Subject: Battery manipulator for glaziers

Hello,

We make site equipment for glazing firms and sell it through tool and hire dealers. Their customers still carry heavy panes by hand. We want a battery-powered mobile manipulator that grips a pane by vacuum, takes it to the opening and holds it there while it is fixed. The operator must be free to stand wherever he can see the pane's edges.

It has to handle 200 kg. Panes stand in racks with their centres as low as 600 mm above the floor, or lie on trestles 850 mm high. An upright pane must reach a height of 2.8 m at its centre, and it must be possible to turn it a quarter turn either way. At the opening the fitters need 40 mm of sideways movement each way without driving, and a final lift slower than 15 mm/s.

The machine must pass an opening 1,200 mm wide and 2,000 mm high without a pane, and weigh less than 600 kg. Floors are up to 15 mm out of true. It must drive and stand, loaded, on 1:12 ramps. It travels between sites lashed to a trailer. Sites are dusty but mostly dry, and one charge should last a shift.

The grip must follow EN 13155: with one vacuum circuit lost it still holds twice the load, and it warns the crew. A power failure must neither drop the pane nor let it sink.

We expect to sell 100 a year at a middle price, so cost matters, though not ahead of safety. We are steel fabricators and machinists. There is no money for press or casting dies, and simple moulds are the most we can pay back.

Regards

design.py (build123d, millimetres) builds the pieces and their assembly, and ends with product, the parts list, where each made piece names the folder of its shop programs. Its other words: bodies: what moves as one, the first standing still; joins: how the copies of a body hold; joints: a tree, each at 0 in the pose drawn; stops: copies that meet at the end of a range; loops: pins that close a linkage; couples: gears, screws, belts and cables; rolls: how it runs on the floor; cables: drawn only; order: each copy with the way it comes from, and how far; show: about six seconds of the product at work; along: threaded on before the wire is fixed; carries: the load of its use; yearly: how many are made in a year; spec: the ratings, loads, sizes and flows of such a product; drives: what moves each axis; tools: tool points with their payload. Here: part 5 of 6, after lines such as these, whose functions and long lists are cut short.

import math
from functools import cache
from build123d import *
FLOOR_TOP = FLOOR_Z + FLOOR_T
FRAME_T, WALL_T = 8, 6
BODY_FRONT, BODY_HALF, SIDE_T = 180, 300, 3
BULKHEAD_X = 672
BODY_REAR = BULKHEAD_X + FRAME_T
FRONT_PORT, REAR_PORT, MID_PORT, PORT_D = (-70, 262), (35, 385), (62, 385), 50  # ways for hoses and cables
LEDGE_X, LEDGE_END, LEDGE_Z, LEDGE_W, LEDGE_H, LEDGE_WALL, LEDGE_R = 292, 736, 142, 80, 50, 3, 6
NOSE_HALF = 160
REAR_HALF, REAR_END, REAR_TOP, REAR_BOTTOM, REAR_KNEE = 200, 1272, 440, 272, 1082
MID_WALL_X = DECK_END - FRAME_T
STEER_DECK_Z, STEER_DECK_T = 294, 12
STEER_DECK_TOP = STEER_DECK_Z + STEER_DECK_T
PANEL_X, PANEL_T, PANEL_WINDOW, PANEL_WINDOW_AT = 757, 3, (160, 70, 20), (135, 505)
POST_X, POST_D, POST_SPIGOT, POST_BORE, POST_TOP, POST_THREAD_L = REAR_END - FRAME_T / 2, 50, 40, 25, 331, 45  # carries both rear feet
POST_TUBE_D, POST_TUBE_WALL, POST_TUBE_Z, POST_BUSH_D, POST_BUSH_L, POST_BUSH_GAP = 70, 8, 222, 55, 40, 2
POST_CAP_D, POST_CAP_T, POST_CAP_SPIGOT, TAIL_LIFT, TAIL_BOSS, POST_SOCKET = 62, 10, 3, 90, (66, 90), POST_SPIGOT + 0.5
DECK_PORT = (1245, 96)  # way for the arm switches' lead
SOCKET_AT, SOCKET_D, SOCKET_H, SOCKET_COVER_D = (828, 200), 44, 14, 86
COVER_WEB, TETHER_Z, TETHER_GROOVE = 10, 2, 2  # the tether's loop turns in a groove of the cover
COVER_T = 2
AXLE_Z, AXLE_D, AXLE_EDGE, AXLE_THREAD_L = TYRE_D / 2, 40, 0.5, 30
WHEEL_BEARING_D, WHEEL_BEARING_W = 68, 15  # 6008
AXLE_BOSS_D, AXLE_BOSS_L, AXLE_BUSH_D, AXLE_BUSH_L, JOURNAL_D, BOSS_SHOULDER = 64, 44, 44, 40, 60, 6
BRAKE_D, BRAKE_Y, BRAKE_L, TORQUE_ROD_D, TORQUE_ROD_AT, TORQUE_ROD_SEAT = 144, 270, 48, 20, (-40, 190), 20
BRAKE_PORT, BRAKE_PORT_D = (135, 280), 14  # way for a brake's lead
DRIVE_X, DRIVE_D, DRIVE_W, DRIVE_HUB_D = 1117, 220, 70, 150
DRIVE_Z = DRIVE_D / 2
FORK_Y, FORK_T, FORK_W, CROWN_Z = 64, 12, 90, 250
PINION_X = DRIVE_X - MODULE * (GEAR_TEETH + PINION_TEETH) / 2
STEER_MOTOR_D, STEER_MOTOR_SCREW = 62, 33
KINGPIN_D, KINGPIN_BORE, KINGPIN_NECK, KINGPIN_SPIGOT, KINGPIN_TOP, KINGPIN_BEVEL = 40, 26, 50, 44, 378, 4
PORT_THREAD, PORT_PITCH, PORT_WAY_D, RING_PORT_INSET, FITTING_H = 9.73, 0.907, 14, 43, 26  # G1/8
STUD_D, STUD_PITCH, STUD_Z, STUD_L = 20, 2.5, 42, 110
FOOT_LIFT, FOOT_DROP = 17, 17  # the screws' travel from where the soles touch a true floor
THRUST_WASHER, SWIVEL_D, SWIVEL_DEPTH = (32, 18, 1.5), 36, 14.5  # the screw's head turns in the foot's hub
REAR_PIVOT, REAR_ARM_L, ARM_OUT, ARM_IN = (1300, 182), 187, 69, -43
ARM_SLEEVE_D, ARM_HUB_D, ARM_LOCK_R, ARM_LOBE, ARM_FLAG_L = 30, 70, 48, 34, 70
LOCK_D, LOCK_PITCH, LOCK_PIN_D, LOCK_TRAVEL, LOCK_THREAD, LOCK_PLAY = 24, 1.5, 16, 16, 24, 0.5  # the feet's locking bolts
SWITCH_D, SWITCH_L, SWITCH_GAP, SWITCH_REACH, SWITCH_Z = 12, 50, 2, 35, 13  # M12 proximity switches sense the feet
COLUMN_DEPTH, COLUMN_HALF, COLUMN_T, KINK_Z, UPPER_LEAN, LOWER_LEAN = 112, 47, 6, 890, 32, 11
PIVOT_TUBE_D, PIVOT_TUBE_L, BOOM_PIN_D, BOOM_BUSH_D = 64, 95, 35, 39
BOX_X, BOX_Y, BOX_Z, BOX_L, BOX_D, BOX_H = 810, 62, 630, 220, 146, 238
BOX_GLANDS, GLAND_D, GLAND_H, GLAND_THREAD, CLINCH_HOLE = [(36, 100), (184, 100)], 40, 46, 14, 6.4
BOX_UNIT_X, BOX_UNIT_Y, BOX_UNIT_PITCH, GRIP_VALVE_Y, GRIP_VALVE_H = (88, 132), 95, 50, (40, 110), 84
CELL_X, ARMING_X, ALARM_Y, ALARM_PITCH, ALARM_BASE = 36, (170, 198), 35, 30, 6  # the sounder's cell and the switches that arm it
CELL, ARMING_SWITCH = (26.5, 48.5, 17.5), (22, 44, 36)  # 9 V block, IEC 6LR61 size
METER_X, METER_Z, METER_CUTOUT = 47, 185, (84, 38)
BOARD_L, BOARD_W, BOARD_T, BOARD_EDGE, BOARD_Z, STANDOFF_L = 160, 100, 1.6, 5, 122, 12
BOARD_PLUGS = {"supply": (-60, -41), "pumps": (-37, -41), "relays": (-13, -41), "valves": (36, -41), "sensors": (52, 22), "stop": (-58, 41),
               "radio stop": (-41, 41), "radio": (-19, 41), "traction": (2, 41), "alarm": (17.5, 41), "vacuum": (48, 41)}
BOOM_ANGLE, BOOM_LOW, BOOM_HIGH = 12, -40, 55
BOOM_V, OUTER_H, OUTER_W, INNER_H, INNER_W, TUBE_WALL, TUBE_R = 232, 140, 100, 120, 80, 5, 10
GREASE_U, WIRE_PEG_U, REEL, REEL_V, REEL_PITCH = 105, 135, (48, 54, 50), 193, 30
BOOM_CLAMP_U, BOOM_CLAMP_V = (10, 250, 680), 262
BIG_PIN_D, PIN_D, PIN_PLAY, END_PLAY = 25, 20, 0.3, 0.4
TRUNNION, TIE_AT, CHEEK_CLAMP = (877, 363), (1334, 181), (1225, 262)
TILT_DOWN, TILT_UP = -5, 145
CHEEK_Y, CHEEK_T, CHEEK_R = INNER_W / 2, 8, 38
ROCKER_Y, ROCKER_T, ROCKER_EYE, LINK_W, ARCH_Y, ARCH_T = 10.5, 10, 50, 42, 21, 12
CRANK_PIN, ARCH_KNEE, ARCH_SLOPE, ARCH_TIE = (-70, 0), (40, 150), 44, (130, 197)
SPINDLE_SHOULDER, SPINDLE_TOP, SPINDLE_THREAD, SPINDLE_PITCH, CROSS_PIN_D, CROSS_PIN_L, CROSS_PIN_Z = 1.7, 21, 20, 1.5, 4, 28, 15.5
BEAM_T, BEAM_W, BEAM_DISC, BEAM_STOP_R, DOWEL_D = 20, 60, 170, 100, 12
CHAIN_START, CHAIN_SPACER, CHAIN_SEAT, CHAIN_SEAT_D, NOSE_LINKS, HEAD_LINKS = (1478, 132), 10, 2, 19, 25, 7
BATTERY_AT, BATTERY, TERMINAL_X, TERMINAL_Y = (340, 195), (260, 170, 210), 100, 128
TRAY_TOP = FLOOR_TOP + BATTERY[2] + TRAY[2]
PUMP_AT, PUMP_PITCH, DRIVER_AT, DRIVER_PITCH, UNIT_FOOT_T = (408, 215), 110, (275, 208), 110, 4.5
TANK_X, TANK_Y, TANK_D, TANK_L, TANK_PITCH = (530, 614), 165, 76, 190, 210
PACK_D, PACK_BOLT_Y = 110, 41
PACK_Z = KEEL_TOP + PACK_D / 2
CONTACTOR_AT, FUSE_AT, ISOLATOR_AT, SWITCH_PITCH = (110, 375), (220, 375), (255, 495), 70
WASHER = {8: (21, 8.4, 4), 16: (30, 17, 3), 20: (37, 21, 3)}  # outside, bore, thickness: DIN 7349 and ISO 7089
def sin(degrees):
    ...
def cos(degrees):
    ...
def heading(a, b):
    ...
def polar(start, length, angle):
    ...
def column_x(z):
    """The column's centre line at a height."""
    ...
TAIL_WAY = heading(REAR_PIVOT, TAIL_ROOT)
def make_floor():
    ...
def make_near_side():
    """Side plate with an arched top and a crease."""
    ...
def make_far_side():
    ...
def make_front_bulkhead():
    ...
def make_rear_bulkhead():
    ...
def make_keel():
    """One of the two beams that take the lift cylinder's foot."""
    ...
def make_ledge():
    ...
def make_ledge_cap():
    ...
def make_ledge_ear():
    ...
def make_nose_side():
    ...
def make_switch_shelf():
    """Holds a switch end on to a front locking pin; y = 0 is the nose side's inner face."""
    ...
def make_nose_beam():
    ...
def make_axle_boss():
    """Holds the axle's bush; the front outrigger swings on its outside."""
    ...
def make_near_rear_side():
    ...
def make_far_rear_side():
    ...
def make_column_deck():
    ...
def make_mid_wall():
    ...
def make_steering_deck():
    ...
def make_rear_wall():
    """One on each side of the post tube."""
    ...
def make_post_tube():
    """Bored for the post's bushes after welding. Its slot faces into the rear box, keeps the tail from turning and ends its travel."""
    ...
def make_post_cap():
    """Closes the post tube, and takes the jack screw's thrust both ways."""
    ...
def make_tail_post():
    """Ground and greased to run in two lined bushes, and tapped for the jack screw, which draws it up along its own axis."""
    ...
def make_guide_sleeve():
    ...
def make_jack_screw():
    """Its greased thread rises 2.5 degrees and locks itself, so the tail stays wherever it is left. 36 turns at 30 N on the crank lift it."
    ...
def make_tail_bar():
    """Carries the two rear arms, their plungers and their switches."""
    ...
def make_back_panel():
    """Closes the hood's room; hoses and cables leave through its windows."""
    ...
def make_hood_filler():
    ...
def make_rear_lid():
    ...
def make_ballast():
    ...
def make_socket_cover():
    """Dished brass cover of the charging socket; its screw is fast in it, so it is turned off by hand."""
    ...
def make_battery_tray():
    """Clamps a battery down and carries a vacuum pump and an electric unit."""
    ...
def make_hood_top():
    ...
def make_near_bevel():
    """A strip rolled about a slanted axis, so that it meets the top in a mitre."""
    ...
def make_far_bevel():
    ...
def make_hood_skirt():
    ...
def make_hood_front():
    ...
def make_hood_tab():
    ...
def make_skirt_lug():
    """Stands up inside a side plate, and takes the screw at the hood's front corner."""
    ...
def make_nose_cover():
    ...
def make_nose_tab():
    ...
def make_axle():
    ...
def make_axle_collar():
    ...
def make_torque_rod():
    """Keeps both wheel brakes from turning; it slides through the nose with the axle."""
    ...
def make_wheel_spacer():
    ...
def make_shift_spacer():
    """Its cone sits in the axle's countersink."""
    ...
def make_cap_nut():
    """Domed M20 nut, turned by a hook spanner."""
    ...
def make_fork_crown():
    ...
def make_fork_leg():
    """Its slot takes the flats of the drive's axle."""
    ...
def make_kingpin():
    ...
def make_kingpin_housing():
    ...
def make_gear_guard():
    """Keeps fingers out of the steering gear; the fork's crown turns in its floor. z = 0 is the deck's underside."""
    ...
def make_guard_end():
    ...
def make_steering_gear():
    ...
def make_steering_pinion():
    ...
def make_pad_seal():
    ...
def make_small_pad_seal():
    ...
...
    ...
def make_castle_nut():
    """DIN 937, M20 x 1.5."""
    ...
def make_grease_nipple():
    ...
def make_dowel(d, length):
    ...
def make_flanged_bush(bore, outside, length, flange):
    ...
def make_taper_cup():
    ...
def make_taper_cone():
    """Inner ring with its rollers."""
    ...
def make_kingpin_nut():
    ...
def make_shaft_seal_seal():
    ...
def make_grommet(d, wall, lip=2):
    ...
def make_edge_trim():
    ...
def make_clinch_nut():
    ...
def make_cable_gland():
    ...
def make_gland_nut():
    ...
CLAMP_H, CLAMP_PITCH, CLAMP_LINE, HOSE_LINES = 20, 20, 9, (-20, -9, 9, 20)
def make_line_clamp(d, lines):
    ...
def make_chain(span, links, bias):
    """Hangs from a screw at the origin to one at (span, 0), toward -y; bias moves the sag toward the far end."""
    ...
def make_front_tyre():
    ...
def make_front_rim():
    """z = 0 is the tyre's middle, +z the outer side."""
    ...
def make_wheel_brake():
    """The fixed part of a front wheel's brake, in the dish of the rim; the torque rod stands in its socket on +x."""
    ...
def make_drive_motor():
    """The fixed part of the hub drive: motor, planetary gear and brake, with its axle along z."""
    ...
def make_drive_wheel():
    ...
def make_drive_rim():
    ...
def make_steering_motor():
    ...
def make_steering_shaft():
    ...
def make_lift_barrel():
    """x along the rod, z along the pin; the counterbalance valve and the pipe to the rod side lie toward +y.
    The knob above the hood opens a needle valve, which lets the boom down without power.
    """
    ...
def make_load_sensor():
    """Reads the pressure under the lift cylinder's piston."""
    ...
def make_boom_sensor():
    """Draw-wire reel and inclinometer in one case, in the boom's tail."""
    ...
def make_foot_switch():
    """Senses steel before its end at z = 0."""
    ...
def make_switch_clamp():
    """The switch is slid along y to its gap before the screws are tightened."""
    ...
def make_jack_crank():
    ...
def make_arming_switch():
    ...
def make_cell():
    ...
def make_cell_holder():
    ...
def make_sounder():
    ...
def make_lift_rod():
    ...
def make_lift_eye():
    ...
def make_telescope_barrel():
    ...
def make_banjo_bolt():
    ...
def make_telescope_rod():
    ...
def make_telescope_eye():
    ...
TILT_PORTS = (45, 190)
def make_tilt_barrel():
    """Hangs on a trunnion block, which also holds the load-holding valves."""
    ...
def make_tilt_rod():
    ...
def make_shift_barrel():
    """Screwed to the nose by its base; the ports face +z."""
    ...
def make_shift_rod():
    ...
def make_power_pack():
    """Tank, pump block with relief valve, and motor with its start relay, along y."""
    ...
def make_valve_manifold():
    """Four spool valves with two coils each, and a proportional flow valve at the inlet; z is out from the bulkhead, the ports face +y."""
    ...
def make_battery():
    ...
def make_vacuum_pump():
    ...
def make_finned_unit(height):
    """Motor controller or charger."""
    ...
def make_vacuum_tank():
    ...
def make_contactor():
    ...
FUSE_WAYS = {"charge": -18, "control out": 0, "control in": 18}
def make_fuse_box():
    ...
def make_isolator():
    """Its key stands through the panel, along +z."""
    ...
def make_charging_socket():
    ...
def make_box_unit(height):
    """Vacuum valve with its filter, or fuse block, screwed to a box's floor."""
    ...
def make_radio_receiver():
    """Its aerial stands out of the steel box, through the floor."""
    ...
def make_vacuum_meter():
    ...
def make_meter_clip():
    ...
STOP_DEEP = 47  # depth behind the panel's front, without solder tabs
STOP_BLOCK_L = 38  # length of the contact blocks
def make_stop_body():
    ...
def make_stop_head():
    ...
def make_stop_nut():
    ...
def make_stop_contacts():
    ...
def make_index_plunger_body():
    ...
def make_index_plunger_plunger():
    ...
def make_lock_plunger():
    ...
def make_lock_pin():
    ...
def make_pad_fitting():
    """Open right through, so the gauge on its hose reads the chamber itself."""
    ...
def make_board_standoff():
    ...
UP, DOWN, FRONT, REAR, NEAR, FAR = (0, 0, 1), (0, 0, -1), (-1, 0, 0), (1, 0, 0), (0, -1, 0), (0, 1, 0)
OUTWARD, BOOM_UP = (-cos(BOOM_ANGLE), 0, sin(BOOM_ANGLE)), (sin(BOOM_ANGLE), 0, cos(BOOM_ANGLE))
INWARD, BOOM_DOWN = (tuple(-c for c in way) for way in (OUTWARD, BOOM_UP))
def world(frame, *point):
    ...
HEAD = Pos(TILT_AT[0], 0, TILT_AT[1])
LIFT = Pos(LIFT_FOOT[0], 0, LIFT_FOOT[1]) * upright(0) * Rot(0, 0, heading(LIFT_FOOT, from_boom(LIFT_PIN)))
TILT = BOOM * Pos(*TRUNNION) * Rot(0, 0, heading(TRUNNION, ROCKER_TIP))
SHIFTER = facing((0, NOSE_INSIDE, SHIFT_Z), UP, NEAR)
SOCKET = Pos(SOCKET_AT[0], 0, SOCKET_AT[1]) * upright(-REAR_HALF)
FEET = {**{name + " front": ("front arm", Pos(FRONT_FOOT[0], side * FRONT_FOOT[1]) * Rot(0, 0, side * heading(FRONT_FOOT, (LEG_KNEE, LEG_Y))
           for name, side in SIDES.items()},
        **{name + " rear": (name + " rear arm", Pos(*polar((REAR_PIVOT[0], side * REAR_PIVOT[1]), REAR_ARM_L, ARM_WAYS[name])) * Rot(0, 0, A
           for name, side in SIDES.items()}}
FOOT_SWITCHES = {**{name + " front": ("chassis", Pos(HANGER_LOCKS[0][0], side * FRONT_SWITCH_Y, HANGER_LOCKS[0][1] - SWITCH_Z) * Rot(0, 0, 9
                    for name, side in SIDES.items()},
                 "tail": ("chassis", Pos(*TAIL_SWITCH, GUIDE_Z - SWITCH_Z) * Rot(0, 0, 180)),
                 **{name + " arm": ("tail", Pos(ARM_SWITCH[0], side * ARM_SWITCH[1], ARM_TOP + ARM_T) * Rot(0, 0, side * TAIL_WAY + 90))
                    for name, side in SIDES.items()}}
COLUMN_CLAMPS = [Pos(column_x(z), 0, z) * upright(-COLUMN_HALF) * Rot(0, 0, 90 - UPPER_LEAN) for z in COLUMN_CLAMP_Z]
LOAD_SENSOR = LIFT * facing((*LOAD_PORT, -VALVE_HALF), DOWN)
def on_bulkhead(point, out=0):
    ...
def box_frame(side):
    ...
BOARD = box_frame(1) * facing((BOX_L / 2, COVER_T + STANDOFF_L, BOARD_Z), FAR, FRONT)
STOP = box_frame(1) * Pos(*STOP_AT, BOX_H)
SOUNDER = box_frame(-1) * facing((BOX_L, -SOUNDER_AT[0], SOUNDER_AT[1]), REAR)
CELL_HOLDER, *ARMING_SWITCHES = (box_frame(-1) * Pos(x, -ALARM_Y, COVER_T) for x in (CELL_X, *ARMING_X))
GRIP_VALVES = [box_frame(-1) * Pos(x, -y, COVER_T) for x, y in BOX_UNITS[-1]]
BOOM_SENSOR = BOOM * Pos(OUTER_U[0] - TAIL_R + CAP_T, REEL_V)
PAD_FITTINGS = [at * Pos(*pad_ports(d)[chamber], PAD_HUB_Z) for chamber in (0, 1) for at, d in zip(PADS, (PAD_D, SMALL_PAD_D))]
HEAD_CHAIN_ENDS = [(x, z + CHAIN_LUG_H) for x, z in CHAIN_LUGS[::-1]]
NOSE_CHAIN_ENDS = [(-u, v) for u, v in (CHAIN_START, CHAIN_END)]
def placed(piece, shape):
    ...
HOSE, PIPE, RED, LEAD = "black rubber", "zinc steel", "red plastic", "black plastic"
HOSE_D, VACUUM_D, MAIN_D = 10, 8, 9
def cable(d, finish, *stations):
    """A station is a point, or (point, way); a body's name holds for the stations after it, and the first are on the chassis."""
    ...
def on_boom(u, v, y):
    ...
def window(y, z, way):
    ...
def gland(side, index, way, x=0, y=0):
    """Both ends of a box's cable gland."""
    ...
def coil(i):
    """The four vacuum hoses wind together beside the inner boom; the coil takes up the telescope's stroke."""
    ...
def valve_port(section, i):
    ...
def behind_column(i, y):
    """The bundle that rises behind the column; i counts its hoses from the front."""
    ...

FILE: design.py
def hydraulic_lines(i):
    """Side i of each of the four cylinders."""
    side, y = 2 * i - 1, -COLUMN_HALF - CLAMP_LINE
    lower, upper = (sin(LOWER_LEAN), 0, cos(LOWER_LEAN)), (sin(UPPER_LEAN), 0, cos(UPPER_LEAN))
    foot = ((column_x(600) + side * CLAMP_PITCH / 2, y, 600), lower)
    kink = ((column_x(860) + side * CLAMP_PITCH / 2, y, 860), lower)
    clamps = [(world(at, along, -side * CLAMP_PITCH / 2, CLAMP_LINE), upper) for at, along in zip(COLUMN_CLAMPS, (-14, 16))]
    pipe = [(on_boom(u, BOOM_CLAMP_V + side * CLAMP_PITCH / 2, -OUTER_W / 2 - CLAMP_LINE), OUTWARD) for u in (BOOM_CLAMP_U[0] - 16, BOOM_CLAMP_U[-1] + 16)]
    port = world(TILT, TILT_PORTS[i], 36, 0)
    into_port = [-c for c in TILT.y_axis.direction]
    return [
        cable(HOSE_D, HOSE, ((655 - 25 * i, -8 - 23 * i, PACK_Z + PACK_D / 2), UP), ((655 - 25 * i, -63, 365 + 15 * i), NEAR)),
        cable(HOSE_D, HOSE, valve_port(0, i), ((590 - 10 * i, -105, 495 - 25 * i), FRONT), "lift barrel", (world(LIFT, 305 - 40 * i, 50, 22), FAR)),
        cable(HOSE_D, HOSE, valve_port(1, i), window(-145, 488 + 24 * i, REAR), foot),
        cable(HOSE_D, PIPE, foot, kink, *clamps),
        cable(HOSE_D, HOSE, clamps[1], ((1280, -88, 1298 - 14 * i), (1, 0, 0.25)), ((1440 + 14 * i, -92, 1390 - 8 * i), (0.7, 0, 1)), "boom",
              ((1400 + 8 * i, -92, 1572 + 12 * i), (-1, 0, 0.55)), ((1250, -94, 1600 + 14 * i), (-1, 0, -0.3)), (on_boom(150 + 22 * i, 132, -44), FAR)),
        cable(HOSE_D, HOSE, valve_port(2, i), window(-185, 488 + 24 * i, REAR), ((980, -110, 500 - 14 * i), (1, 0.5, 0)), *behind_column(i, -40),
              ((1440 + 14 * i, -76, 1420), (0.45, 0, 1)), "boom", (on_boom(-110, 226 + 20 * i, -72), (-1, 0, 0.75)), pipe[0]),
        cable(HOSE_D, PIPE, "boom", *pipe),
        cable(HOSE_D, HOSE, "boom", pipe[1], (on_boom(745, 248 + 22 * i, -78), (-1, -0.3, 0)), "inner boom",
              *([((225, -72, 1800), (-0.2, 0, 1)), ((258, -66, 1960), (0.4, 0.1, 1)), ((335, -42, 2060), (1, 0.8, 0))],
                [((125, -72, 1830), (-0.5, 0, 1)), ((120, -66, 2000), (0.4, 0.1, 1)), ((195, -42, 2092), (1, 0.8, 0))])[i], "tilt barrel", (port, into_port)),
        cable(HOSE_D, HOSE, valve_port(3, i), ((585, -205, 500 - 22 * i), (-1, 0.5, 0)), (490, -120 - 12 * i, 420), (400, -70 + 10 * side, 285),
              ((BODY_FRONT, FRONT_PORT[0] + 10 * side, FRONT_PORT[1]), FRONT), ((60, 110 * i - 15, 280), (-1, 0.6, 0)),
              (world(SHIFTER, 140 - 110 * i, 0, 26), DOWN)),
    ]


def vacuum_lines(i):
    """One of the four lines: tank, grip valve and one chamber of one pad. The first pump serves both centres, the second both rings."""
    pump, pad = divmod(i, 2)
    side, turn, valve, top = 2 * pump - 1, 2 * pad - 1, GRIP_VALVES[i], GRIP_VALVE_H - 16
    tank = [((TANK_X[0], side * y, FLOOR_TOP + TANK_D + 2), UP) if pad == 0 else
            ((TANK_X[1] - TANK_D / 2 * cos(40), side * y, FLOOR_TOP + TANK_D / 2 + 2 + TANK_D / 2 * sin(40)), (-1, 0, 0.3)) for y in (200, 100)]
    rise = 540 - 12 * pad
    line = [(on_boom(u, BOOM_CLAMP_V + HOSE_LINES[i], OUTER_W / 2 + CLAMP_LINE), OUTWARD) for u in (BOOM_CLAMP_U[0] - 16, BOOM_CLAMP_U[-1] + 16)]
    nose = [(on_boom(CHEEK_CLAMP[0] + u, CHEEK_CLAMP[1] + HOSE_LINES[i], CHEEK_Y + CHEEK_T + CLAMP_LINE), OUTWARD) for u in (-16, 16)]
    feed, apart = world(PAD_FITTINGS[i], 0, 0, FITTING_H), 10 * pump
    slack = [(world(HEAD, -130, 170 + apart, 10), (-1, 0.4, -0.4))] if pad == 0 else [
        (world(HEAD, -90, 80 + apart, 45), (-1, 0.1, -0.4)), (world(HEAD, -190, 125 + apart, -25), (0, 0.5, -1)),
        (world(HEAD, -60, 165 + apart, -35), (1, 0, 0.2))]
    inlet, outlet, tap = (world(valve, x, y, top) for x, y in ((0, 24), (0, -24), (turn * 12, -24)))
    over = [(BOX_X + BOX_L / 2 - turn * 22, (port[1] - BOX_Y - BOX_GLANDS[0][1]) / 2, port[2] + 48 + 10 * i) for port in (inlet, outlet)]
    meter = (BOX_X + BOX_L / 2 + side * METER_X + turn * 10, -BOX_Y - BOX_D + 34, BOX_Z + METER_Z)
    return [
        cable(VACUUM_D, HOSE, tank[0], ((rise, side * (200 + 12 * pad), 250), UP), ((rise - 2, side * (205 + 5 * pad), 350), UP),
              ((PUMP_AT[0] + 49, side * PUMP_AT[1], TRAY_TOP + 69), FRONT)),
        cable(VACUUM_D, HOSE, tank[1], ((rise, side * (100 + 12 * pad), 250), UP), ((rise, side * (100 + 12 * pad), 420), UP),
              ((640, side * 75, 520 - 12 * pad), (1, -0.6 * pump, 0)), window(-85 + 16 * pump, 515 - 12 * pad, (1, -0.4 - 0.6 * pump, 0)),
              *gland(-1, 1 - pad, UP, x=-9 * pump, y=5), (over[0], (turn, 0, 0)), (inlet, DOWN)),
        cable(4, HOSE, (tap, UP), ((meter[0], meter[1] + 30, meter[2] - 45), UP), (meter, NEAR)),
        *([cable(4, HOSE, (tap, UP), (world(ARMING_SWITCHES[pad], -20, -10, 115), (1, 0.3, 0)), (world(ARMING_SWITCHES[pad], 0, 0, ARMING_SWITCH[2] + 8), DOWN))]
          if pump == 0 else []),
        cable(VACUUM_D, HOSE, (outlet, UP), (over[1], (-turn, 0, 0)), *gland(-1, 1 - pad, DOWN, x=-9 * pump, y=-5),
              ((1050 - 40 * pad, -80 + apart, 520 - 12 * pad), (1, 0.8, -0.2)), *behind_column(2 + pad, -20 + 1.6 * apart),
              ((1450 + 12 * pad, 62 + apart, 1430), (0.4, 0.1, 1)), "boom", (on_boom(-110, 236 + HOSE_LINES[i], 72), (-1, 0, 0.75)), *line,
              (on_boom(745, BOOM_CLAMP_V + HOSE_LINES[i] - 12, 74), (-1, 0.1, -0.3)), *coil(i), *nose, "head", *slack,
              "pads", ((feed[0], feed[1] + 22, feed[2] + 45), (0.5 * turn, -0.8, -0.8)), (feed, DOWN)),
    ]


def plug(name, x=0):
    return world(BOARD, BOARD_PLUGS[name][0] + x, BOARD_PLUGS[name][1], BOARD_T + (12 if name == "supply" else 9)), FAR


def battery_post(end, side, way):
    return (BATTERY_AT[0] + end * TERMINAL_X, side * TERMINAL_Y, FLOOR_TOP + BATTERY[2] + 12), way


def driver_plug(side, x, way):
    return (DRIVER_AT[0] + x, side * (DRIVER_AT[1] - 52), TRAY_TOP + 26), way


def drive_lead(i, d, finish):
    """Through the hollow kingpin, to the hub motor's flange."""
    side, x = (1, 1, -1)[i], DRIVE_X + (-5, 5, 0)[i]
    return cable(d, finish, driver_plug(1, 12 * i, NEAR), ((400, 70 + 8 * i, 385), REAR), ((550, 52 + 8 * i, 385), REAR),
                 ((BULKHEAD_X, REAR_PORT[0] - 8 + 8 * i, REAR_PORT[1] + 8), REAR), ((MID_WALL_X, MID_PORT[0] - 8 + 8 * i, MID_PORT[1] + 8), REAR),
                 ((x - 52, 40 + 4 * i, 418), (1, -0.7, 0)), ((x, side * -4, KINGPIN_TOP - 10), DOWN), "fork", ((x, side * -4, CROWN_Z + 18), DOWN),
                 ((x, side * 25, CROWN_Z - 12), (0, side, -0.25)), ((x, side * 52, DRIVE_Z + DRIVE_HUB_D / 2 + 4), DOWN))


def brake_lead(side):
    """From the motor controller; its loop behind the wheel takes up the side shift."""
    x, z = BRAKE_PORT
    return cable(5, LEAD, driver_plug(1, -32 + 3 * side, NEAR), ((238, 20 + 6 * side, 330), (-0.2, -1, -0.6)),
                 ((BODY_FRONT, FRONT_PORT[0] + 6 * side, FRONT_PORT[1] + 13), FRONT), ((x, side * 110, z), (0, side, 0)),
                 ((x, side * (NOSE_HALF + 4), z), (0, side, 0)), ((70, side * 200, 268), (-1, 0, -0.6)), "axle", ((15, side * BRAKE_Y, 208), (0, side, 0)))


def sensor_leads():
    """Load, boom and feet, and the boom sensor's draw wire."""
    near, far, tail, near_arm, far_arm = (world(at, 0, SWITCH_REACH - SWITCH_L, SWITCH_Z) for _, at in FOOT_SWITCHES.values())
    inboard = [(cos(TAIL_WAY), side * sin(TAIL_WAY), 0) for side in (-1, 1)]

    def to_board(i):
        return [*gland(1, 0, UP, x=-9 + 6 * i, y=-3 * (i % 2)), ((846, 176 - 5 * i, 735), UP), (plug("sensors", 9 - 6 * i)[0], NEAR)]

    return [
        cable(4, LEAD, "lift barrel", (world(LOAD_SENSOR, 0, 0, 42), FAR), "chassis", ((590, 130, 490), (1, 0, 0.2)), window(100, 520, REAR), *to_board(0)),
        cable(4, LEAD, (near, FAR), (far, FAR)),
        cable(4, LEAD, (near, FAR), ((135, -68, 235), (1, 0, 0.6)), ((BODY_FRONT + WALL_T, FRONT_PORT[0], FRONT_PORT[1] - 14), REAR),
              ((300, 60, 400), (1, 0.7, 0.6)), ((560, 100, 505), REAR), window(114, 520, REAR), *to_board(1)),
        cable(4, LEAD, "tail", (near_arm, inboard[0]), ((POST_X + 46, 0, near_arm[2]), FAR), (far_arm, [-c for c in inboard[1]])),
        cable(4, LEAD, "tail", (far_arm, inboard[1]), ((1262, 60, 165), (0.5, 0.2, 1)), ((1300, 100, 205), (0, 0.5, 1)), "chassis",
              ((*DECK_PORT, STEER_DECK_Z - 10), UP), ((*DECK_PORT, STEER_DECK_TOP + 4), UP), ((1236, 108, 338), (-0.5, 0.8, 0)), (tail, NEAR)),
        cable(4, LEAD, (tail, FAR), ((1170, 90, 335), (-1, 0, 0.2)), ((MID_WALL_X + FRAME_T, MID_PORT[0] - 8, MID_PORT[1] - 8), FRONT),
              ((BULKHEAD_X, REAR_PORT[0] + 14, REAR_PORT[1]), FRONT), ((640, 60, 440), UP), window(76, 505, REAR), *to_board(2)),
        cable(4, LEAD, "boom", (world(BOOM_SENSOR, REEL[0] / 2, -REEL[1] / 2, 0), BOOM_DOWN), (on_boom(-175, 90, 0), (0.3, 0, -1)), "chassis",
              ((1340, 14, 1200), (-0.6, 0, -0.8)), (1235, 14, 1040), (1205, 14, 880), (1200, 14, 700),
              ((1020, 110, 505), (-1, 0.5, 0)), *to_board(3)),
        cable(1, PIPE, "boom", (world(BOOM_SENSOR, REEL[0], 0, 0), OUTWARD), "inner boom", (on_boom(WIRE_PEG_U - 2.5, REEL_V, 0), OUTWARD)),
    ]

def wiring():
    fuse = [world(on_bulkhead(FUSE_AT), x, 29, 30) for x in (-16, 16)]
    fuse_way = {name: world(on_bulkhead(FUSE_AT), x, 0, 50) for name, x in FUSE_WAYS.items()}
    contactor = [world(on_bulkhead(CONTACTOR_AT), x, 40, 40) for x in (-14, 14)]
    isolator = [(PANEL_X - 40, ISOLATOR_AT[0], ISOLATOR_AT[1] + z) for z in (-15, 15)]
    pack = [(BULKHEAD_X - PACK_D - 10, y, PACK_Z) for y in (175, 225)]
    fuse_block, receiver = (world(box_frame(1), BOX_UNIT_X[i], BOX_UNIT_Y, COVER_T + high) for i, high in ((1, 30), (0, 60)))
    stop, link = (world(STOP, 0, side * STOP_BLOCK_L / 2, 8 - STOP_DEEP) for side in (1, -1))
    cell = [world(CELL_HOLDER, x, -CELL[1] / 2 - 1.5, ALARM_BASE + 12) for x in (-6, 6)]
    arming = [[world(at, 0, y, ARMING_SWITCH[2]) for y in (15, -15)] for at in ARMING_SWITCHES]
    vacuum_way = [((1000, 150, 730), DOWN), *gland(1, 1, DOWN, x=8), ((1010, 0, 530), NEAR), *gland(-1, 1, UP, x=10)]
    return [
        cable(MAIN_D, LEAD, battery_post(-1, -1, UP), ((240, 0, 395), FAR), battery_post(-1, 1, DOWN)),
        cable(MAIN_D, RED, battery_post(1, 1, UP), ((500, 155, 445), (1, 0.5, 0.5)), ((595, 215, 470), (1, 0.5, 0)), (fuse[0], DOWN)),
        cable(MAIN_D, RED, (fuse[1], UP), (isolator[0], REAR)),
        cable(MAIN_D, RED, (isolator[1], FRONT), ((645, 185, 500), (-0.3, -1, -0.3)), (contactor[0], DOWN)),
        cable(MAIN_D, RED, (contactor[1], UP), ((580, 115, 465), (-1, 0.4, 0)), ((512, 140, 370), (-0.2, 0.2, -1)), ((505, 160, 305), DOWN), (pack[0], REAR)),
        cable(MAIN_D, LEAD, (pack[1], FRONT), ((505, 228, 310), UP), ((490, 160, 385), (-0.3, -1, 0.2)), ((445, -60, 400), NEAR), battery_post(1, -1, DOWN)),
        cable(MAIN_D, RED, (contactor[1], UP), ((580, 88, 456), FRONT), ((400, 105, 410), FRONT), driver_plug(1, 40, FAR)),
        cable(MAIN_D, LEAD, battery_post(1, -1, UP), ((390, -85, 385), (-1, 1, 0)), ((275, 60, 372), (-0.3, 1, 0)), driver_plug(1, -14, FAR)),
        drive_lead(0, 7, RED), drive_lead(1, 7, LEAD), drive_lead(2, 6, LEAD),
        cable(7, LEAD, driver_plug(1, -26, NEAR), ((380, 58, 375), REAR), ((550, 48, 372), REAR), ((BULKHEAD_X, REAR_PORT[0] + 6, REAR_PORT[1] - 8), REAR),
              ((MID_WALL_X, MID_PORT[0] + 12, MID_PORT[1] - 8), REAR), ((PINION_X, STEER_MOTOR_D / 2 + 2, 385), NEAR)),
        cable(7, LEAD, ((SOCKET_AT[0], 34 - REAR_HALF, SOCKET_AT[1]), FAR), (800, -30, 290), ((BODY_REAR, REAR_PORT[0] - 8, REAR_PORT[1] - 8), FRONT),
              ((550, 48, 358), FRONT), ((400, 0, 365), (-1, -1, 0)), driver_plug(-1, 20, NEAR)),
        cable(6, RED, driver_plug(-1, 0, FAR), ((400, 85, 400), (1, 1, 0)), ((535, 225, 400), (1, 0.5, -0.3)), (fuse_way["charge"], REAR)),
        cable(6, LEAD, driver_plug(-1, 36, FAR), ((380, -105, 385), REAR), battery_post(1, -1, DOWN)),
        cable(6, RED, (isolator[1], FRONT), ((620, 240, 500), (-1, -0.4, -0.4)), ((568, 204, 425), DOWN), (fuse_way["control in"], REAR)),
        cable(6, RED, (fuse_way["control out"], FRONT), ((556, 224, 440), UP), ((660, 205, 522), REAR), window(195, 520, REAR), *gland(1, 1, UP, x=7, y=8),
              ((968, 178, 712), FRONT), ((fuse_block[0], fuse_block[1] + 24, fuse_block[2]), DOWN)),
        cable(6, LEAD, battery_post(1, -1, UP), ((440, 0, 420), FAR), ((560, 150, 500), (1, 0.4, 0.3)), window(180, 520, REAR), *gland(1, 1, UP, y=-10),
              (plug("supply", -3)[0], NEAR)),
        cable(5, RED, ((fuse_block[0], fuse_block[1] - 24, fuse_block[2]), UP), (plug("supply", 3)[0], NEAR)),
        *(cable(4, LEAD, ((receiver[0] + x, *receiver[1:]), UP), (plug(name)[0], NEAR)) for name, x in (("radio", -5), ("radio stop", 5))),
        cable(3, LEAD, ((link[0] - 5, *link[1:]), NEAR), ((link[0], link[1] - 14, link[2]), REAR), ((link[0] + 5, *link[1:]), FAR)),
        *(cable(3, LEAD, ((stop[0] + x, *stop[1:]), FAR), ((stop[0] + 60, stop[1] + 24 - x, 816), REAR), (plug("stop", 0.38 * x)[0], NEAR)) for x in (-5, 5)),
        cable(4, LEAD, plug("alarm", 4), *vacuum_way, (world(SOUNDER, 0, 0, -14), REAR)),
        cable(3, LEAD, plug("alarm", -6), *vacuum_way, (world(GRIP_VALVES[0], 22, -35, 150), FRONT), (cell[0], DOWN)),
        cable(3, RED, (cell[1], UP), (world(GRIP_VALVES[0], 22, 10, 110), REAR), (arming[0][0], DOWN)),
        *(cable(3, RED, (a, UP), (b, DOWN)) for a, b in zip(*arming)),
        cable(3, RED, plug("alarm", -2), *vacuum_way, (arming[1][1], DOWN)),
        cable(9, LEAD, plug("valves"), *gland(1, 0, DOWN, y=-8), window(90, 490, FRONT), ((680, 0, 480), (-0.3, -1, 0)), ((594, -105, 406), DOWN)),
        cable(5, LEAD, plug("relays", 5), ((888, 116, 712), (-1, 0.5, 0)), *gland(1, 0, DOWN, x=9), window(110, 490, FRONT), ((655, 110, 403), DOWN)),
        cable(5, LEAD, plug("relays", -5), ((890, 118, 718), (-1, 0.5, 0)), *gland(1, 0, DOWN, x=2, y=9), window(165, 490, FRONT),
              ((640, 168, 430), DOWN), ((617, 168, PACK_Z + PACK_D / 2 - 2), DOWN)),
        cable(5, LEAD, plug("traction"), ((860, 168, 720), DOWN), *gland(1, 0, DOWN, x=-8, y=5), window(130, 520, FRONT), ((420, 110, 450), (-1, 0, -0.4)),
              ((265, 110, 385), (-0.7, 0.5, -0.6)), driver_plug(1, -38, FAR)),
        *(cable(5, LEAD, plug("pumps", 5 * s), *gland(1, 1, DOWN, x=-9, y=4 * s), window(150 + 5 * s, 505, FRONT), ((670, 20 + 110 * s, 535), (-1, s - 1, 0)),
                ((440, s * 190, 480), (-1, s / 4, -0.2)), ((PUMP_AT[0] - 28, s * PUMP_AT[1], TRAY_TOP + 53), DOWN)) for s in (-1, 1)),
        *(cable(3, LEAD, plug("vacuum", 15 - 8 * (i // 2)), *vacuum_way, (world(at, 24, -6, GRIP_VALVE_H + 30), FRONT), (world(at, 0, 0, GRIP_VALVE_H), DOWN))
          for i, at in enumerate(GRIP_VALVES)),
        *(cable(4, LEAD, plug("vacuum", -8 - 6 * s), *vacuum_way, ((BOX_X + BOX_L / 2 + s * METER_X + 45, -135, 780), (-0.5, 0, 1)),
                ((BOX_X + BOX_L / 2 + s * METER_X + 28, -BOX_Y - BOX_D + 34, BOX_Z + METER_Z), NEAR)) for s in (-1, 1)),
    ]


TETHER = cable(1.5, PIPE, (world(SOCKET, SOCKET_D / 2 + 8, -5, 6), DOWN), (world(SOCKET, 15, -62, 11), FRONT),
               (world(SOCKET, 0, -SOCKET_COVER_D / 2, SOCKET_H + TETHER_Z + TETHER_GROOVE / 2), UP))
CABLES = [*hydraulic_lines(0), *hydraulic_lines(1), *(line for i in range(4) for line in vacuum_lines(i)), *wiring(), brake_lead(-1), brake_lead(1),
          *sensor_leads(), TETHER]


if __name__ == "__main__":
    assembly = Compound(children=[
        *placed("Near side", make_near_side()),  # Near side
        *placed("Far side", make_far_side()),  # Far side
        *placed("Nose beam", make_nose_beam()),  # Nose beam
        *placed("Ledge", make_ledge()),  # Ledge
        *placed("Ledge cap", make_ledge_cap()),  # Ledge cap
        *placed("Ledge ear", make_ledge_ear()),  # Ledge ear
        *placed("Tail bar", make_tail_bar()),  # Tail bar
        *placed("Front arm", make_front_arm()),  # Front arm
        *placed("Rear arm", make_rear_arm()),  # Rear arm
        *placed("Arm hanger", make_arm_hanger()),  # Arm hanger
        *placed("Arm sleeve", make_arm_sleeve()),  # Arm sleeve
        *placed("Column side", make_column_side()),  # Column side
        *placed("Column front", make_column_front()),  # Column front
        *placed("Column back", make_column_back()),  # Column back
        *placed("Column cap", make_column_cap()),  # Column cap
        *placed("Pivot tube", make_pivot_tube()),  # Pivot tube
        *placed("Outer boom", make_outer_boom()),  # Outer boom
        *placed("Boom collar", make_boom_collar()),  # Boom collar
        *placed("Collar gusset", make_collar_gusset()),  # Collar gusset
        *placed("Mouth plate", make_mouth_plate()),  # Mouth plate
        *placed("Heel plate", make_heel_plate()),  # Heel plate
        *placed("Boom tail", make_boom_tail()),  # Boom tail
        *placed("Lift lug", make_lift_lug()),  # Lift lug
        *placed("Lifting eye", make_lifting_eye()),  # Lifting eye
        *placed("Keeper plate", make_keeper_plate()),  # Keeper plate
        *placed("Rocker", make_rocker()),  # Rocker
        *placed("Rocker tie", make_rocker_tie()),  # Rocker tie
        *placed("Arch", make_arch()),  # Arch
        *placed("Arch tie", make_arch_tie()),  # Arch tie
        *placed("Head", make_head()),  # Head
        *placed("Chain lug", make_chain_lug()),  # Chain lug
        *placed("Pad beam", make_pad_beam()),  # Pad beam
        *placed("Floor", make_floor()),  # Floor
        *placed("Front bulkhead", make_front_bulkhead()),  # Front bulkhead
        *placed("Rear bulkhead", make_rear_bulkhead()),  # Rear bulkhead
        *placed("Keel", make_keel()),  # Keel
        *placed("Nose side", make_nose_side()),  # Nose side
        *placed("Axle boss", make_axle_boss()),  # Axle boss
        *placed("Near rear side", make_near_rear_side()),  # Near rear side
        *placed("Far rear side", make_far_rear_side()),  # Far rear side
        *placed("Steering deck", make_steering_deck()),  # Steering deck
        *placed("Mid wall", make_mid_wall()),  # Mid wall
        *placed("Rear wall", make_rear_wall()),  # Rear wall
        *placed("Column deck", make_column_deck()),  # Column deck
        *placed("Tail post", make_tail_post()),  # Tail post
        *placed("Post tube", make_post_tube()),  # Post tube
        *placed("Post cap", make_post_cap()),  # Post cap
        *placed("Guide sleeve", make_guide_sleeve()),  # Guide sleeve
        *placed("Jack screw", make_jack_screw()),  # Jack screw
        *placed("Switch shelf", make_switch_shelf()),  # Switch shelf
        *placed("Skirt lug", make_skirt_lug()),  # Skirt lug
        *placed("Back panel", make_back_panel()),  # Back panel
        *placed("Column foot", make_column_foot()),  # Column foot
        *placed("Fork crown", make_fork_crown()),  # Fork crown
        *placed("Fork leg", make_fork_leg()),  # Fork leg
        *placed("Kingpin", make_kingpin()),  # Kingpin
        *placed("Cylinder saddle", make_cylinder_saddle()),  # Cylinder saddle
        *placed("Inner boom", make_inner_boom()),  # Inner boom
        *placed("Nose cheek", make_nose_cheek()),  # Nose cheek
        *placed("Hood filler", make_hood_filler()),  # Hood filler
        *placed("Rear lid", make_rear_lid()),  # Rear lid
        *placed("Ballast", make_ballast()),  # Ballast
        *placed("Battery tray", make_battery_tray()),  # Battery tray
        *placed("Hood top", make_hood_top()),  # Hood top
        *placed("Near bevel", make_near_bevel()),  # Near bevel
        *placed("Far bevel", make_far_bevel()),  # Far bevel
        *placed("Hood skirt", make_hood_skirt()),  # Hood skirt
        *placed("Hood front", make_hood_front()),  # Hood front
        *placed("Hood tab", make_hood_tab()),  # Hood tab
        *placed("Nose cover", make_nose_cover()),  # Nose cover
        *placed("Nose tab", make_nose_tab()),  # Nose tab
        *placed("Vacuum box", make_vacuum_box()),  # Vacuum box
        *placed("Control box", make_control_box()),  # Control box
        *placed("Box end", make_box_end()),  # Box end
        *placed("Sounder end", make_sounder_end()),  # Sounder end
        *placed("Vacuum lid", make_vacuum_lid()),  # Vacuum lid
        *placed("Control lid", make_control_lid()),  # Control lid
        *placed("Boom pin", make_boom_pin()),  # Boom pin
        *placed("Lift pin", make_lift_pin()),  # Lift pin
        *placed("Foot pin", make_foot_pin()),  # Foot pin
        *placed("Nose pin", make_nose_pin()),  # Nose pin
        *placed("Link pin", make_link_pin()),  # Link pin
        *placed("Eye pin", make_eye_pin()),  # Eye pin
        *placed("Cheek tie", make_cheek_tie()),  # Cheek tie
        *placed("Pad spindle", make_pad_spindle()),  # Pad spindle
        *placed("Anchor pin", make_anchor_pin()),  # Anchor pin
        *placed("Trunnion pin", make_trunnion_pin()),  # Trunnion pin
        *placed("Pin holder", make_pin_holder()),  # Pin holder
        *placed("Axle", make_axle()),  # Axle
        *placed("Torque rod", make_torque_rod()),  # Torque rod
        *placed("Lift extension", make_lift_extension()),  # Lift extension
        *placed("Telescope extension", make_telescope_extension()),  # Telescope extension
        *placed("Axle collar", make_axle_collar()),  # Axle collar
        *placed("Wheel spacer", make_wheel_spacer()),  # Wheel spacer
        *placed("Shift spacer", make_shift_spacer()),  # Shift spacer
        *placed("Cap nut", make_cap_nut()),  # Cap nut
        *placed("Pin cap", make_pin_cap()),  # Pin cap
        *placed("Boom pin cap", make_boom_pin_cap()),  # Boom pin cap
        *placed("Tilt spacer", make_tilt_spacer()),  # Tilt spacer
        *placed("Rocker spacer", make_rocker_spacer()),  # Rocker spacer
        *placed("Telescope collar", make_telescope_collar()),  # Telescope collar
        *placed("Kingpin housing", make_kingpin_housing()),  # Kingpin housing
        *placed("Lift collar", make_lift_collar()),  # Lift collar
        *placed("Steering gear", make_steering_gear()),  # Steering gear
        *placed("Steering pinion", make_steering_pinion()),  # Steering pinion
        *placed("Pad plate", make_pad_plate()),  # Pad plate
        *placed("Small pad plate", make_small_pad_plate()),  # Small pad plate
        *placed("Pad hub", make_pad_hub()),  # Pad hub
        *placed("Foot hub", make_foot_hub()),  # Foot hub
        *placed("Foot plate", make_foot_plate()),  # Foot plate
        *placed("Foot sole", make_foot_sole()),  # Foot sole
        *placed("Pad collar", make_pad_collar()),  # Pad collar
        *placed("Handwheel", make_handwheel()),  # Handwheel
        *placed("Pad cover", make_pad_cover()),  # Pad cover
        *placed("Small pad cover", make_small_pad_cover()),  # Small pad cover
        *placed("Pad seal", make_pad_seal()),  # Pad seal
        *placed("Small pad seal", make_small_pad_seal()),  # Small pad seal
        *placed("Wear pad", make_wear_pad()),  # Wear pad
        *placed("Mouth pad", make_mouth_pad()),  # Mouth pad
        *placed("Gear guard", make_gear_guard()),  # Gear guard
        *placed("Guard end", make_guard_end()),  # Guard end
        *placed("Blue pin cap", make_pin_cap()),  # Blue pin cap
        *placed("Black pin cap", make_pin_cap()),  # Black pin cap
        *placed("Socket cover", make_socket_cover()),  # Socket cover
        *placed("Valve board", make_valve_board()),  # Valve board
        *placed("Lashing bolt", make_hex_bolt(12, 80)),  # Lashing bolt
        *placed("Lashing nut", make_lock_nut(12)),  # Lashing nut
        *placed("Front arm bolt", make_hex_bolt(12, 40)),  # Front arm bolt
        *placed("Rear arm bolt", make_hex_bolt(20, 50)),  # Rear arm bolt
        *placed("Pivot washer", make_ring(*WASHER[20])),  # Pivot washer
        *placed("Foot screw", make_hex_bolt(STUD_D, 110)),  # Foot screw
        *placed("Thrust washer", make_ring(*THRUST_WASHER)),  # Thrust washer
        *placed("Rest screw", make_socket_screw(10, 25)),  # Rest screw
        *placed("Foot dowel", make_dowel(DOWEL_D, 40)),  # Foot dowel
        *placed("Long dowel", make_dowel(DOWEL_D, ARM_FLAG_L)),  # Long dowel
        *placed("Guide screw", make_socket_screw(10, 40)),  # Guide screw
        *placed("Column bolt", make_hex_bolt(16, 35)),  # Column bolt
        *placed("Column washer", make_ring(*WASHER[16])),  # Column washer
        *placed("Pad bolt", make_hex_bolt(20, 45)),  # Pad bolt
        *placed("Power pack bolt", make_socket_screw(10, 25)),  # Power pack bolt
        *placed("Housing screw", make_socket_screw(10, 25)),  # Housing screw
        *placed("Shift cylinder screw", make_socket_screw(8, 20)),  # Shift cylinder screw
        *placed("Shift rod screw", make_socket_screw(10, 60)),  # Shift rod screw
        *placed("Gear screw", make_socket_screw(8, 25)),  # Gear screw
        *placed("Manifold screw", make_socket_screw(8, 65)),  # Manifold screw
        *placed("Steering motor screw", make_socket_screw(6, 20)),  # Steering motor screw
        *placed("Tank screw", make_socket_screw(6, 12)),  # Tank screw
        *placed("Pad screw", make_socket_screw(6, 30)),  # Pad screw
        *placed("Hub screw", make_socket_screw(6, 25)),  # Hub screw
        *placed("Unit screw", make_socket_screw(5, 10)),  # Unit screw
        *placed("Rear lid screw", make_button_screw(6, 12)),  # Rear lid screw
        *placed("Socket screw", make_button_screw(5, 12)),  # Socket screw
        *placed("Socket cover screw", make_button_screw(8, 20)),  # Socket cover screw
        *placed("Clamp screw", make_button_screw(5, 25)),  # Clamp screw
        *placed("Hood screw", make_button_screw(6, 10)),  # Hood screw
        *placed("Nose screw", make_button_screw(6, 16)),  # Nose screw
        *placed("Box screw", make_button_screw(6, 25)),  # Box screw
        *placed("Lid screw", make_button_screw(5, 8)),  # Lid screw
        *placed("Rim screw", make_button_screw(5, 10)),  # Rim screw
        *placed("Holder screw", make_button_screw(5, 10)),  # Holder screw
        *placed("Switch screw", make_button_screw(5, 30)),  # Switch screw
        *placed("Frame screw", make_button_screw(5, 6)),  # Frame screw
        *placed("Arch screw", make_button_screw(8, 10)),  # Arch screw
        *placed("Head screw", make_sunk_screw(16)),  # Head screw
        *placed("Board screw", make_button_screw(3, 6)),  # Board screw
        *placed("Mouth screw", make_button_screw(5, 16)),  # Mouth screw
        *placed("Wire peg", make_button_screw(5, 25)),  # Wire peg
        *placed("Chain screw", make_button_screw(8, 30)),  # Chain screw
        *placed("Long chain screw", make_button_screw(8, 60)),  # Long chain screw
        *placed("Black cap screw", make_sunk_screw(20)),  # Black cap screw
        *placed("Cap screw", make_sunk_screw(20)),  # Cap screw
        *placed("Long cap screw", make_sunk_screw(30)),  # Long cap screw
        *placed("Collar screw", make_set_screw(8, 12)),  # Collar screw
        *placed("Pinion screw", make_set_screw(6, 10)),  # Pinion screw
        *placed("Axle stud", make_stud(STUD_D, 45)),  # Axle stud
        *placed("Pad stud", make_stud(STUD_D, STUD_L)),  # Pad stud
        *placed("Tray rod", make_stud(8, 235)),  # Tray rod
        *placed("Clinch nut", make_clinch_nut()),  # Clinch nut
        *placed("Guard screw", make_socket_screw(6, 12)),  # Guard screw
        *placed("Tray nut", make_lock_nut(8)),  # Tray nut
        *placed("Stop dowel", make_dowel(DOWEL_D, 2 * BEAM_T)),  # Stop dowel
        *placed("Spindle nut", make_castle_nut()),  # Spindle nut
        *placed("Spindle pin", make_ring(CROSS_PIN_D, 2.4, CROSS_PIN_L)),  # Spindle pin
        *placed("Jack pin", make_ring(CROSS_PIN_D, 2.4, CROSS_PIN_L)),  # Jack pin
        *placed("Jack crank", make_jack_crank()),  # Jack crank
        *placed("Grease nipple", make_grease_nipple()),  # Grease nipple
        *placed("Post bush", make_bush(POST_BUSH_D, POST_D + 0.03, POST_BUSH_L)),  # Post bush
        *placed("Axle bush", make_bush(AXLE_BUSH_D, AXLE_D + 0.06, AXLE_BUSH_L)),  # Axle bush
        *placed("Boom bush", make_flanged_bush(BOOM_PIN_D, BOOM_BUSH_D, 26, 47)),  # Boom bush
        *placed("Head bush", make_flanged_bush(BIG_PIN_D, BIG_PIN_D + 3, 16.5, 35)),  # Head bush
        *placed("Crank bush", make_bush(PIN_D + 3, PIN_D + 0.05, 15)),  # Crank bush
        *placed("Short bush", make_bush(PIN_D + 3, PIN_D + 0.05, ROCKER_T)),  # Short bush
        *placed("Rocker bush", make_bush(BIG_PIN_D + 3, BIG_PIN_D + 0.05, ROCKER_T)),  # Rocker bush
        *placed("Kingpin liner", make_flanged_bush(KINGPIN_BORE - 3, KINGPIN_BORE + 0.1, 11, 30)),  # Kingpin liner
        *placed("Wheel bearing outer ring", make_ring(WHEEL_BEARING_D, 49.1, WHEEL_BEARING_W)),  # Wheel bearing outer ring
        *placed("Wheel bearing inner ring", make_ring(49, AXLE_D, WHEEL_BEARING_W)),  # Wheel bearing inner ring
        *placed("Kingpin bearing cup", make_taper_cup()),  # Kingpin bearing cup
        *placed("Kingpin bearing cone", make_taper_cone()),  # Kingpin bearing cone
        *placed("Kingpin seal", make_shaft_seal_seal()),  # Kingpin seal
        *placed("Kingpin nut", make_kingpin_nut()),  # Kingpin nut
        *placed("Front tyre", make_front_tyre()),  # Front tyre
        *placed("Front rim", make_front_rim()),  # Front rim
        *placed("Wheel brake", make_wheel_brake()),  # Wheel brake
        *placed("Drive motor", make_drive_motor()),  # Drive motor
        *placed("Drive rim", make_drive_rim()),  # Drive rim
        *placed("Drive tyre", make_drive_wheel()),  # Drive tyre
        *placed("Steering motor", make_steering_motor()),  # Steering motor
        *placed("Steering shaft", make_steering_shaft()),  # Steering shaft
        *placed("Lift cylinder", make_lift_barrel()),  # Lift cylinder
        *placed("Lift rod", make_lift_rod()),  # Lift rod
        *placed("Lift eye", make_lift_eye()),  # Lift eye
        *placed("Telescope cylinder", make_telescope_barrel()),  # Telescope cylinder
        *placed("Banjo bolt", make_banjo_bolt()),  # Banjo bolt
        *placed("Telescope rod", make_telescope_rod()),  # Telescope rod
        *placed("Telescope eye", make_telescope_eye()),  # Telescope eye
        *placed("Tilt cylinder", make_tilt_barrel()),  # Tilt cylinder
        *placed("Tilt rod", make_tilt_rod()),  # Tilt rod
        *placed("Shift cylinder", make_shift_barrel()),  # Shift cylinder
        *placed("Shift rod", make_shift_rod()),  # Shift rod
        *placed("Power pack", make_power_pack()),  # Power pack
        *placed("Valve manifold", make_valve_manifold()),  # Valve manifold
        *placed("Battery", make_battery()),  # Battery
        *placed("Vacuum pump", make_vacuum_pump()),  # Vacuum pump
        *placed("Vacuum tank", make_vacuum_tank()),  # Vacuum tank
        *placed("Motor controller", make_finned_unit(44)),  # Motor controller
        *placed("Charger", make_finned_unit(44)),  # Charger
        *placed("Contactor", make_contactor()),  # Contactor
        *placed("Fuse box", make_fuse_box()),  # Fuse box
        *placed("Isolator", make_isolator()),  # Isolator
        *placed("Charging socket", make_charging_socket()),  # Charging socket
        *placed("Vacuum valve", make_box_unit(GRIP_VALVE_H)),  # Vacuum valve
        *placed("Arming switch", make_arming_switch()),  # Arming switch
        *placed("Cell holder", make_cell_holder()),  # Cell holder
        *placed("Alarm cell", make_cell()),  # Alarm cell
        *placed("Radio receiver", make_radio_receiver()),  # Radio receiver
        *placed("Fuse block", make_box_unit(46)),  # Fuse block
        *placed("Vacuum meter", make_vacuum_meter()),  # Vacuum meter
        *placed("Meter clip", make_meter_clip()),  # Meter clip
        *placed("Stop body", make_stop_body()),  # Stop body
        *placed("Stop head", make_stop_head()),  # Stop head
        *placed("Stop nut", make_stop_nut()),  # Stop nut
        *placed("Stop contacts", make_stop_contacts()),  # Stop contacts
        *placed("Index plunger", make_index_plunger_body()),  # Index plunger
        *placed("Index pin", make_index_plunger_plunger()),  # Index pin
        *placed("Lock plunger", make_lock_plunger()),  # Lock plunger
        *placed("Lock pin", make_lock_pin()),  # Lock pin
        *placed("Arm plunger", make_lock_plunger()),  # Arm plunger
        *placed("Arm pin", make_lock_pin()),  # Arm pin
        *placed("Foot switch", make_foot_switch()),  # Foot switch
        *placed("Switch clamp", make_switch_clamp()),  # Switch clamp
        *placed("Load sensor", make_load_sensor()),  # Load sensor
        *placed("Boom sensor", make_boom_sensor()),  # Boom sensor
        *placed("Sounder", make_sounder()),  # Sounder
        *placed("Sounder nut", make_stop_nut()),  # Sounder nut
        *placed("Pad fitting", make_pad_fitting()),  # Pad fitting
        *placed("Pipe clamp", make_line_clamp(HOSE_D, (-CLAMP_PITCH / 2, CLAMP_PITCH / 2))),  # Pipe clamp
        *placed("Hose clamp", make_line_clamp(VACUUM_D, HOSE_LINES)),  # Hose clamp
        *placed("Front grommet", make_grommet(PORT_D, WALL_T)),  # Front grommet
        *placed("Rear grommet", make_grommet(PORT_D, FRAME_T)),  # Rear grommet
        *placed("Lead grommet", make_grommet(BRAKE_PORT_D, FRAME_T, 1)),  # Lead grommet
        *placed("Deck grommet", make_grommet(BRAKE_PORT_D, STEER_DECK_T, 1)),  # Deck grommet
        *placed("Edge trim", make_edge_trim()),  # Edge trim
        *placed("Lashing sleeve", make_ring(20, 13, LEDGE_H)),  # Lashing sleeve
        *placed("Cable gland", make_cable_gland()),  # Cable gland
        *placed("Gland nut", make_gland_nut()),  # Gland nut
        *placed("Board standoff", make_board_standoff()),  # Board standoff
        *placed("Box spacer", make_ring(16, 6.4, BOX_Y - COLUMN_HALF)),  # Box spacer
        *placed("Chain washer", make_ring(*WASHER[8])),  # Chain washer
        *placed("Chain spacer", make_ring(18, 8.4, CHAIN_SPACER)),  # Chain spacer
        *placed("Long chain spacer", make_ring(18, 8.4, 42)),  # Long chain spacer
        *placed("Nose chain", make_chain(math.dist(*NOSE_CHAIN_ENDS), NOSE_LINKS, 5)),  # Nose chain
        *placed("Head chain", make_chain(math.dist(*HEAD_CHAIN_ENDS), HEAD_LINKS, 1)),  # Head chain
    ])


# ================================================================ the product
STEEL, MILD, SHAFT, FREE, C45, ALLOY = ("structural steel S355", "mild steel S235", "hardened shaft steel", "free-cutting steel 11SMnPb30", "steel C45",
                                        "aluminium 6061-T6")
BLUE, BLACK, RUBBER = "#0b63d0 paint", "#17181b paint", "black rubber"
ZINC, CHROME, GROUND, BLACKENED = "zinc steel", "chrome", "ground steel", "blackened steel"
PITCH = {3: 0.5, 5: 0.8, 6: 1, 8: 1.25, 10: 1.5, 12: 1.75, 16: 2, 20: 2.5}
FRONT_WHEEL = "solid rubber wheel 300 x 80 for two 6008 bearings, 400 kg, with spring-applied brake 24 V 25 W, 60 N m"
WHEEL_BEARING, TAPER_BEARING = "ball bearing 6008-2RS, 40 x 68 x 15", "taper roller bearing 32008, 40 x 68 x 19"
HUB_DRIVE = "geared hub motor 24 V 800 W, 30:1, 96 rpm, spring brake, Hall encoder, 220 x 70 wheel"
STEERING_MOTOR = "planetary gear motor 24 V 60 W, 180:1, 25 N m, 17 rpm, with brake and absolute encoder"
LIFT_CYLINDER = "hydraulic cylinder 50/32 x 405 with stop tube, counterbalance valve and manual lowering valve, 180 bar"
TELE_CYLINDER = "hydraulic cylinder 40/20 x 500 with pilot-operated check valve, 180 bar"
TILT_CYLINDER = "hydraulic cylinder 40/18 x 195, trunnion mount, with two load-holding valves, 180 bar"
SHIFT_CYLINDER = "hydraulic cylinder 25/16 x 100, base mount, 180 bar"
VACUUM_METER = "two-channel digital vacuum gauge and switch 24 V, 0 to -100 kPa; green light and NPN output only while both channels are good"
STOP_BUTTON = "emergency stop button 22 mm, 40 mm head, twist release, 2 NC"
PLUNGER_NAME = "index plunger M16x1.5, pin 8, travel 8, no rest position"
LOCK_NAME = "heavy spring locking bolt M24x1.5, hardened 16 mm pin, stroke 16, with rest position, 15 kN side load"
ARM_LOCK_NAME = "heavy spring locking bolt M24x1.5, hardened 16 mm pin, stroke 16, no rest position, 15 kN side load"
SOUNDER_NAME = "piezo panel sounder 22 mm, 6 to 30 V, 20 mA, 95 dB"


def male(d, start, end, pitch=None):
    return {"male": True, "d": d, "pitch": pitch or PITCH[d], "from": start, "to": end}


def female(d, start, end, pitch=None):
    return {**male(d, start, end, pitch), "male": False}


def made(material, finish, *names):
    return {name: {"folder": name.lower().replace(" ", "_"), "material": material, "finish": finish} for name in names}


def bought(name, material, finish, grams, *threads):
    return {"bought": name, "material": material, "finish": finish, "grams": grams, **({"threads": list(threads)} if threads else {})}


def joint(name, kind, on, moves, frame, axis, span=None, **more):
    return {"name": name, "type": kind, "on": on, "moves": moves, "at": list(frame.position), "axis": list(axis), **({"range": span} if span else {}), **more}


def ends(name, span, *between):
    return [{"joint": name, "at": at, "between": list(between)} for at in span]


def swing(angle_at, values):
    """The range of a link that follows, with a degree to spare."""
    angles = [angle_at(values[0]) - angle_at(v) for v in values]
    return [math.floor(min(angles)) - 1, math.ceil(max(angles)) + 1]


def pulled(*locks, by=LOCK_TRAVEL):
    return {name + " lock": by for name in locks}

def screwed(travel):
    """All four feet go up or down, and their pads do not turn."""
    return {name + part: way * 360 * travel / STUD_PITCH for name in FEET for part, way in ((" foot", 1), (" swivel", -1))}


def crank_pin(tilt):
    return polar((0, 0), math.hypot(*CRANK_PIN), heading((0, 0), CRANK_PIN) - tilt)


TILTS, LIFTS = [0, *range(TILT_DOWN, TILT_UP + 1, 5)], [BOOM_ANGLE, *range(BOOM_LOW, BOOM_HIGH + 1, 5)]
FOOT_DOWN, FOOT_UP = (360 * travel / STUD_PITCH for travel in (-FOOT_DROP, FOOT_LIFT))
ARM_SWING, TRAVEL_LOCKS, JACK_UP = ARM_OUT - ARM_IN, ("near front", "far front"), 360 * TAIL_LIFT / STUD_PITCH
BOX_UNIT_THREADS = [female(5, (0, y, 0), (0, y, 10)) for y in (-BOX_UNIT_PITCH / 2, BOX_UNIT_PITCH / 2)]
ALARM_THREADS = [female(3, (0, y, 0), (0, y, ALARM_BASE - 1)) for y in (-ALARM_PITCH / 2, ALARM_PITCH / 2)]
PAYLOAD = 200  # kg, on both pads

product = {
    "name": "Mobile vacuum glazing robot",
    "yearly": 100,
    "pieces": {
        **made(STEEL, BLUE, "Near side", "Far side", "Nose beam", "Ledge", "Ledge cap", "Ledge ear", "Tail bar", "Front arm", "Rear arm", "Mouth plate",
               "Column side", "Column front", "Column back", "Column cap", "Pivot tube", "Outer boom", "Boom collar", "Heel plate", "Boom tail",
               "Lift lug", "Lifting eye", "Keeper plate", "Rocker", "Rocker tie", "Arch", "Arch tie", "Head", "Chain lug", "Pad beam",
               "Front bulkhead", "Collar gusset", "Skirt lug"),
        **made(STEEL, BLACK, "Floor", "Rear bulkhead", "Keel", "Nose side", "Axle boss", "Near rear side", "Far rear side",
               "Steering deck", "Mid wall", "Rear wall", "Column deck", "Back panel", "Column foot", "Fork crown", "Fork leg", "Kingpin",
               "Cylinder saddle", "Inner boom", "Nose cheek", "Arm hanger", "Post tube", "Post cap", "Switch shelf",
               "Foot plate"),
        **made(MILD, BLACK, "Hood filler", "Rear lid", "Ballast", "Battery tray", "Hood top", "Near bevel", "Far bevel", "Hood skirt", "Hood front",
               "Hood tab", "Nose cover", "Nose tab", "Vacuum box", "Control box", "Box end", "Sounder end", "Vacuum lid", "Control lid", "Gear guard",
               "Guard end"),
        **made(STEEL, ZINC, "Pin holder"),
        **made(STEEL, GROUND, "Tail post"),
        **made(SHAFT, GROUND, "Boom pin", "Lift pin", "Foot pin", "Nose pin", "Link pin", "Eye pin", "Cheek tie", "Anchor pin"),
        **made("alloy steel 42CrMo4", ZINC, "Pad spindle", "Trunnion pin"),
        **made(SHAFT, CHROME, "Axle", "Torque rod", "Lift extension", "Telescope extension"),
        **made(FREE, ZINC, "Axle collar", "Wheel spacer", "Shift spacer", "Cap nut", "Pin cap", "Boom pin cap", "Tilt spacer", "Rocker spacer",
               "Telescope collar", "Arm sleeve", "Guide sleeve"),
        **made(C45, BLACKENED, "Kingpin housing", "Lift collar", "Jack screw"),
        **made("alloy steel 42CrMo4", BLACKENED, "Steering gear", "Steering pinion"),
        **made(ALLOY, "aluminium", "Pad plate", "Small pad plate"),
        **made(ALLOY, BLUE, "Pad hub", "Foot hub", "Pad collar"),
        **made(ALLOY, BLACK, "Handwheel"),
        **made("aluminium 3003-H14", BLUE, "Pad cover", "Small pad cover"),
        **made("rubber EPDM", RUBBER, "Pad seal", "Small pad seal", "Foot sole"),
        **made("acetal (POM)", "black plastic", "Wear pad", "Mouth pad"),
        **made(FREE, BLUE, "Blue pin cap"),
        **made(FREE, BLACK, "Black pin cap"),
        **made("brass C360", "brass", "Socket cover"),
        **made("FR4", "green plastic", "Valve board"),
        "Lashing bolt": {"bought": "ISO4017 M12x80"},
        "Lashing nut": {"bought": "ISO7040 M12"},
        "Front arm bolt": {"bought": "ISO4017 M12x40"},
        "Rear arm bolt": {"bought": "ISO4017 M20x50"},
        "Pivot washer": {"bought": "ISO7089 M20"},
        "Foot screw": {"bought": "ISO4017 M20x110"},
        "Rest screw": {"bought": "ISO4762 M10x25"},
        "Foot dowel": {"bought": "ISO2338 12x40"},
        "Long dowel": {"bought": "ISO2338 12x70"},
        "Guide screw": {"bought": "ISO4762 M10x40"},
        "Column bolt": {"bought": "ISO4017 M16x35"},
        "Column washer": {"bought": "ISO7089 M16"},
        "Pad bolt": {"bought": "ISO4017 M20x45"},
        "Power pack bolt": {"bought": "ISO4762 M10x25"},
        "Housing screw": {"bought": "ISO4762 M10x25"},
        "Shift cylinder screw": {"bought": "ISO4762 M8x20"},
        "Shift rod screw": {"bought": "ISO4762 M10x60"},
        "Gear screw": {"bought": "ISO4762 M8x25"},
        "Manifold screw": {"bought": "ISO4762 M8x65"},
        "Steering motor screw": {"bought": "ISO4762 M6x20"},
        "Tank screw": {"bought": "ISO4762 M6x12"},
        "Pad screw": {"bought": "ISO4762 M6x30"},
        "Hub screw": {"bought": "ISO4762 M6x25"},
        "Unit screw": {"bought": "ISO4762 M5x10"},
        "Rear lid screw": {"bought": "ISO7380 M6x12"},
        "Socket screw": {"bought": "ISO7380 M5x12"},
        "Socket cover screw": {"bought": "ISO7380 M8x20", "finish": ZINC},
        "Clamp screw": {"bought": "ISO7380 M5x25", "finish": ZINC},
        "Hood screw": {"bought": "ISO7380 M6x10", "finish": ZINC},
        "Nose screw": {"bought": "ISO7380 M6x16", "finish": ZINC},
        "Box screw": {"bought": "ISO7380 M6x25"},
        "Lid screw": {"bought": "ISO7380 M5x8"},
        "Board screw": {"bought": "ISO7380 M3x6"},
        "Mouth screw": {"bought": "ISO7380 M5x16"},
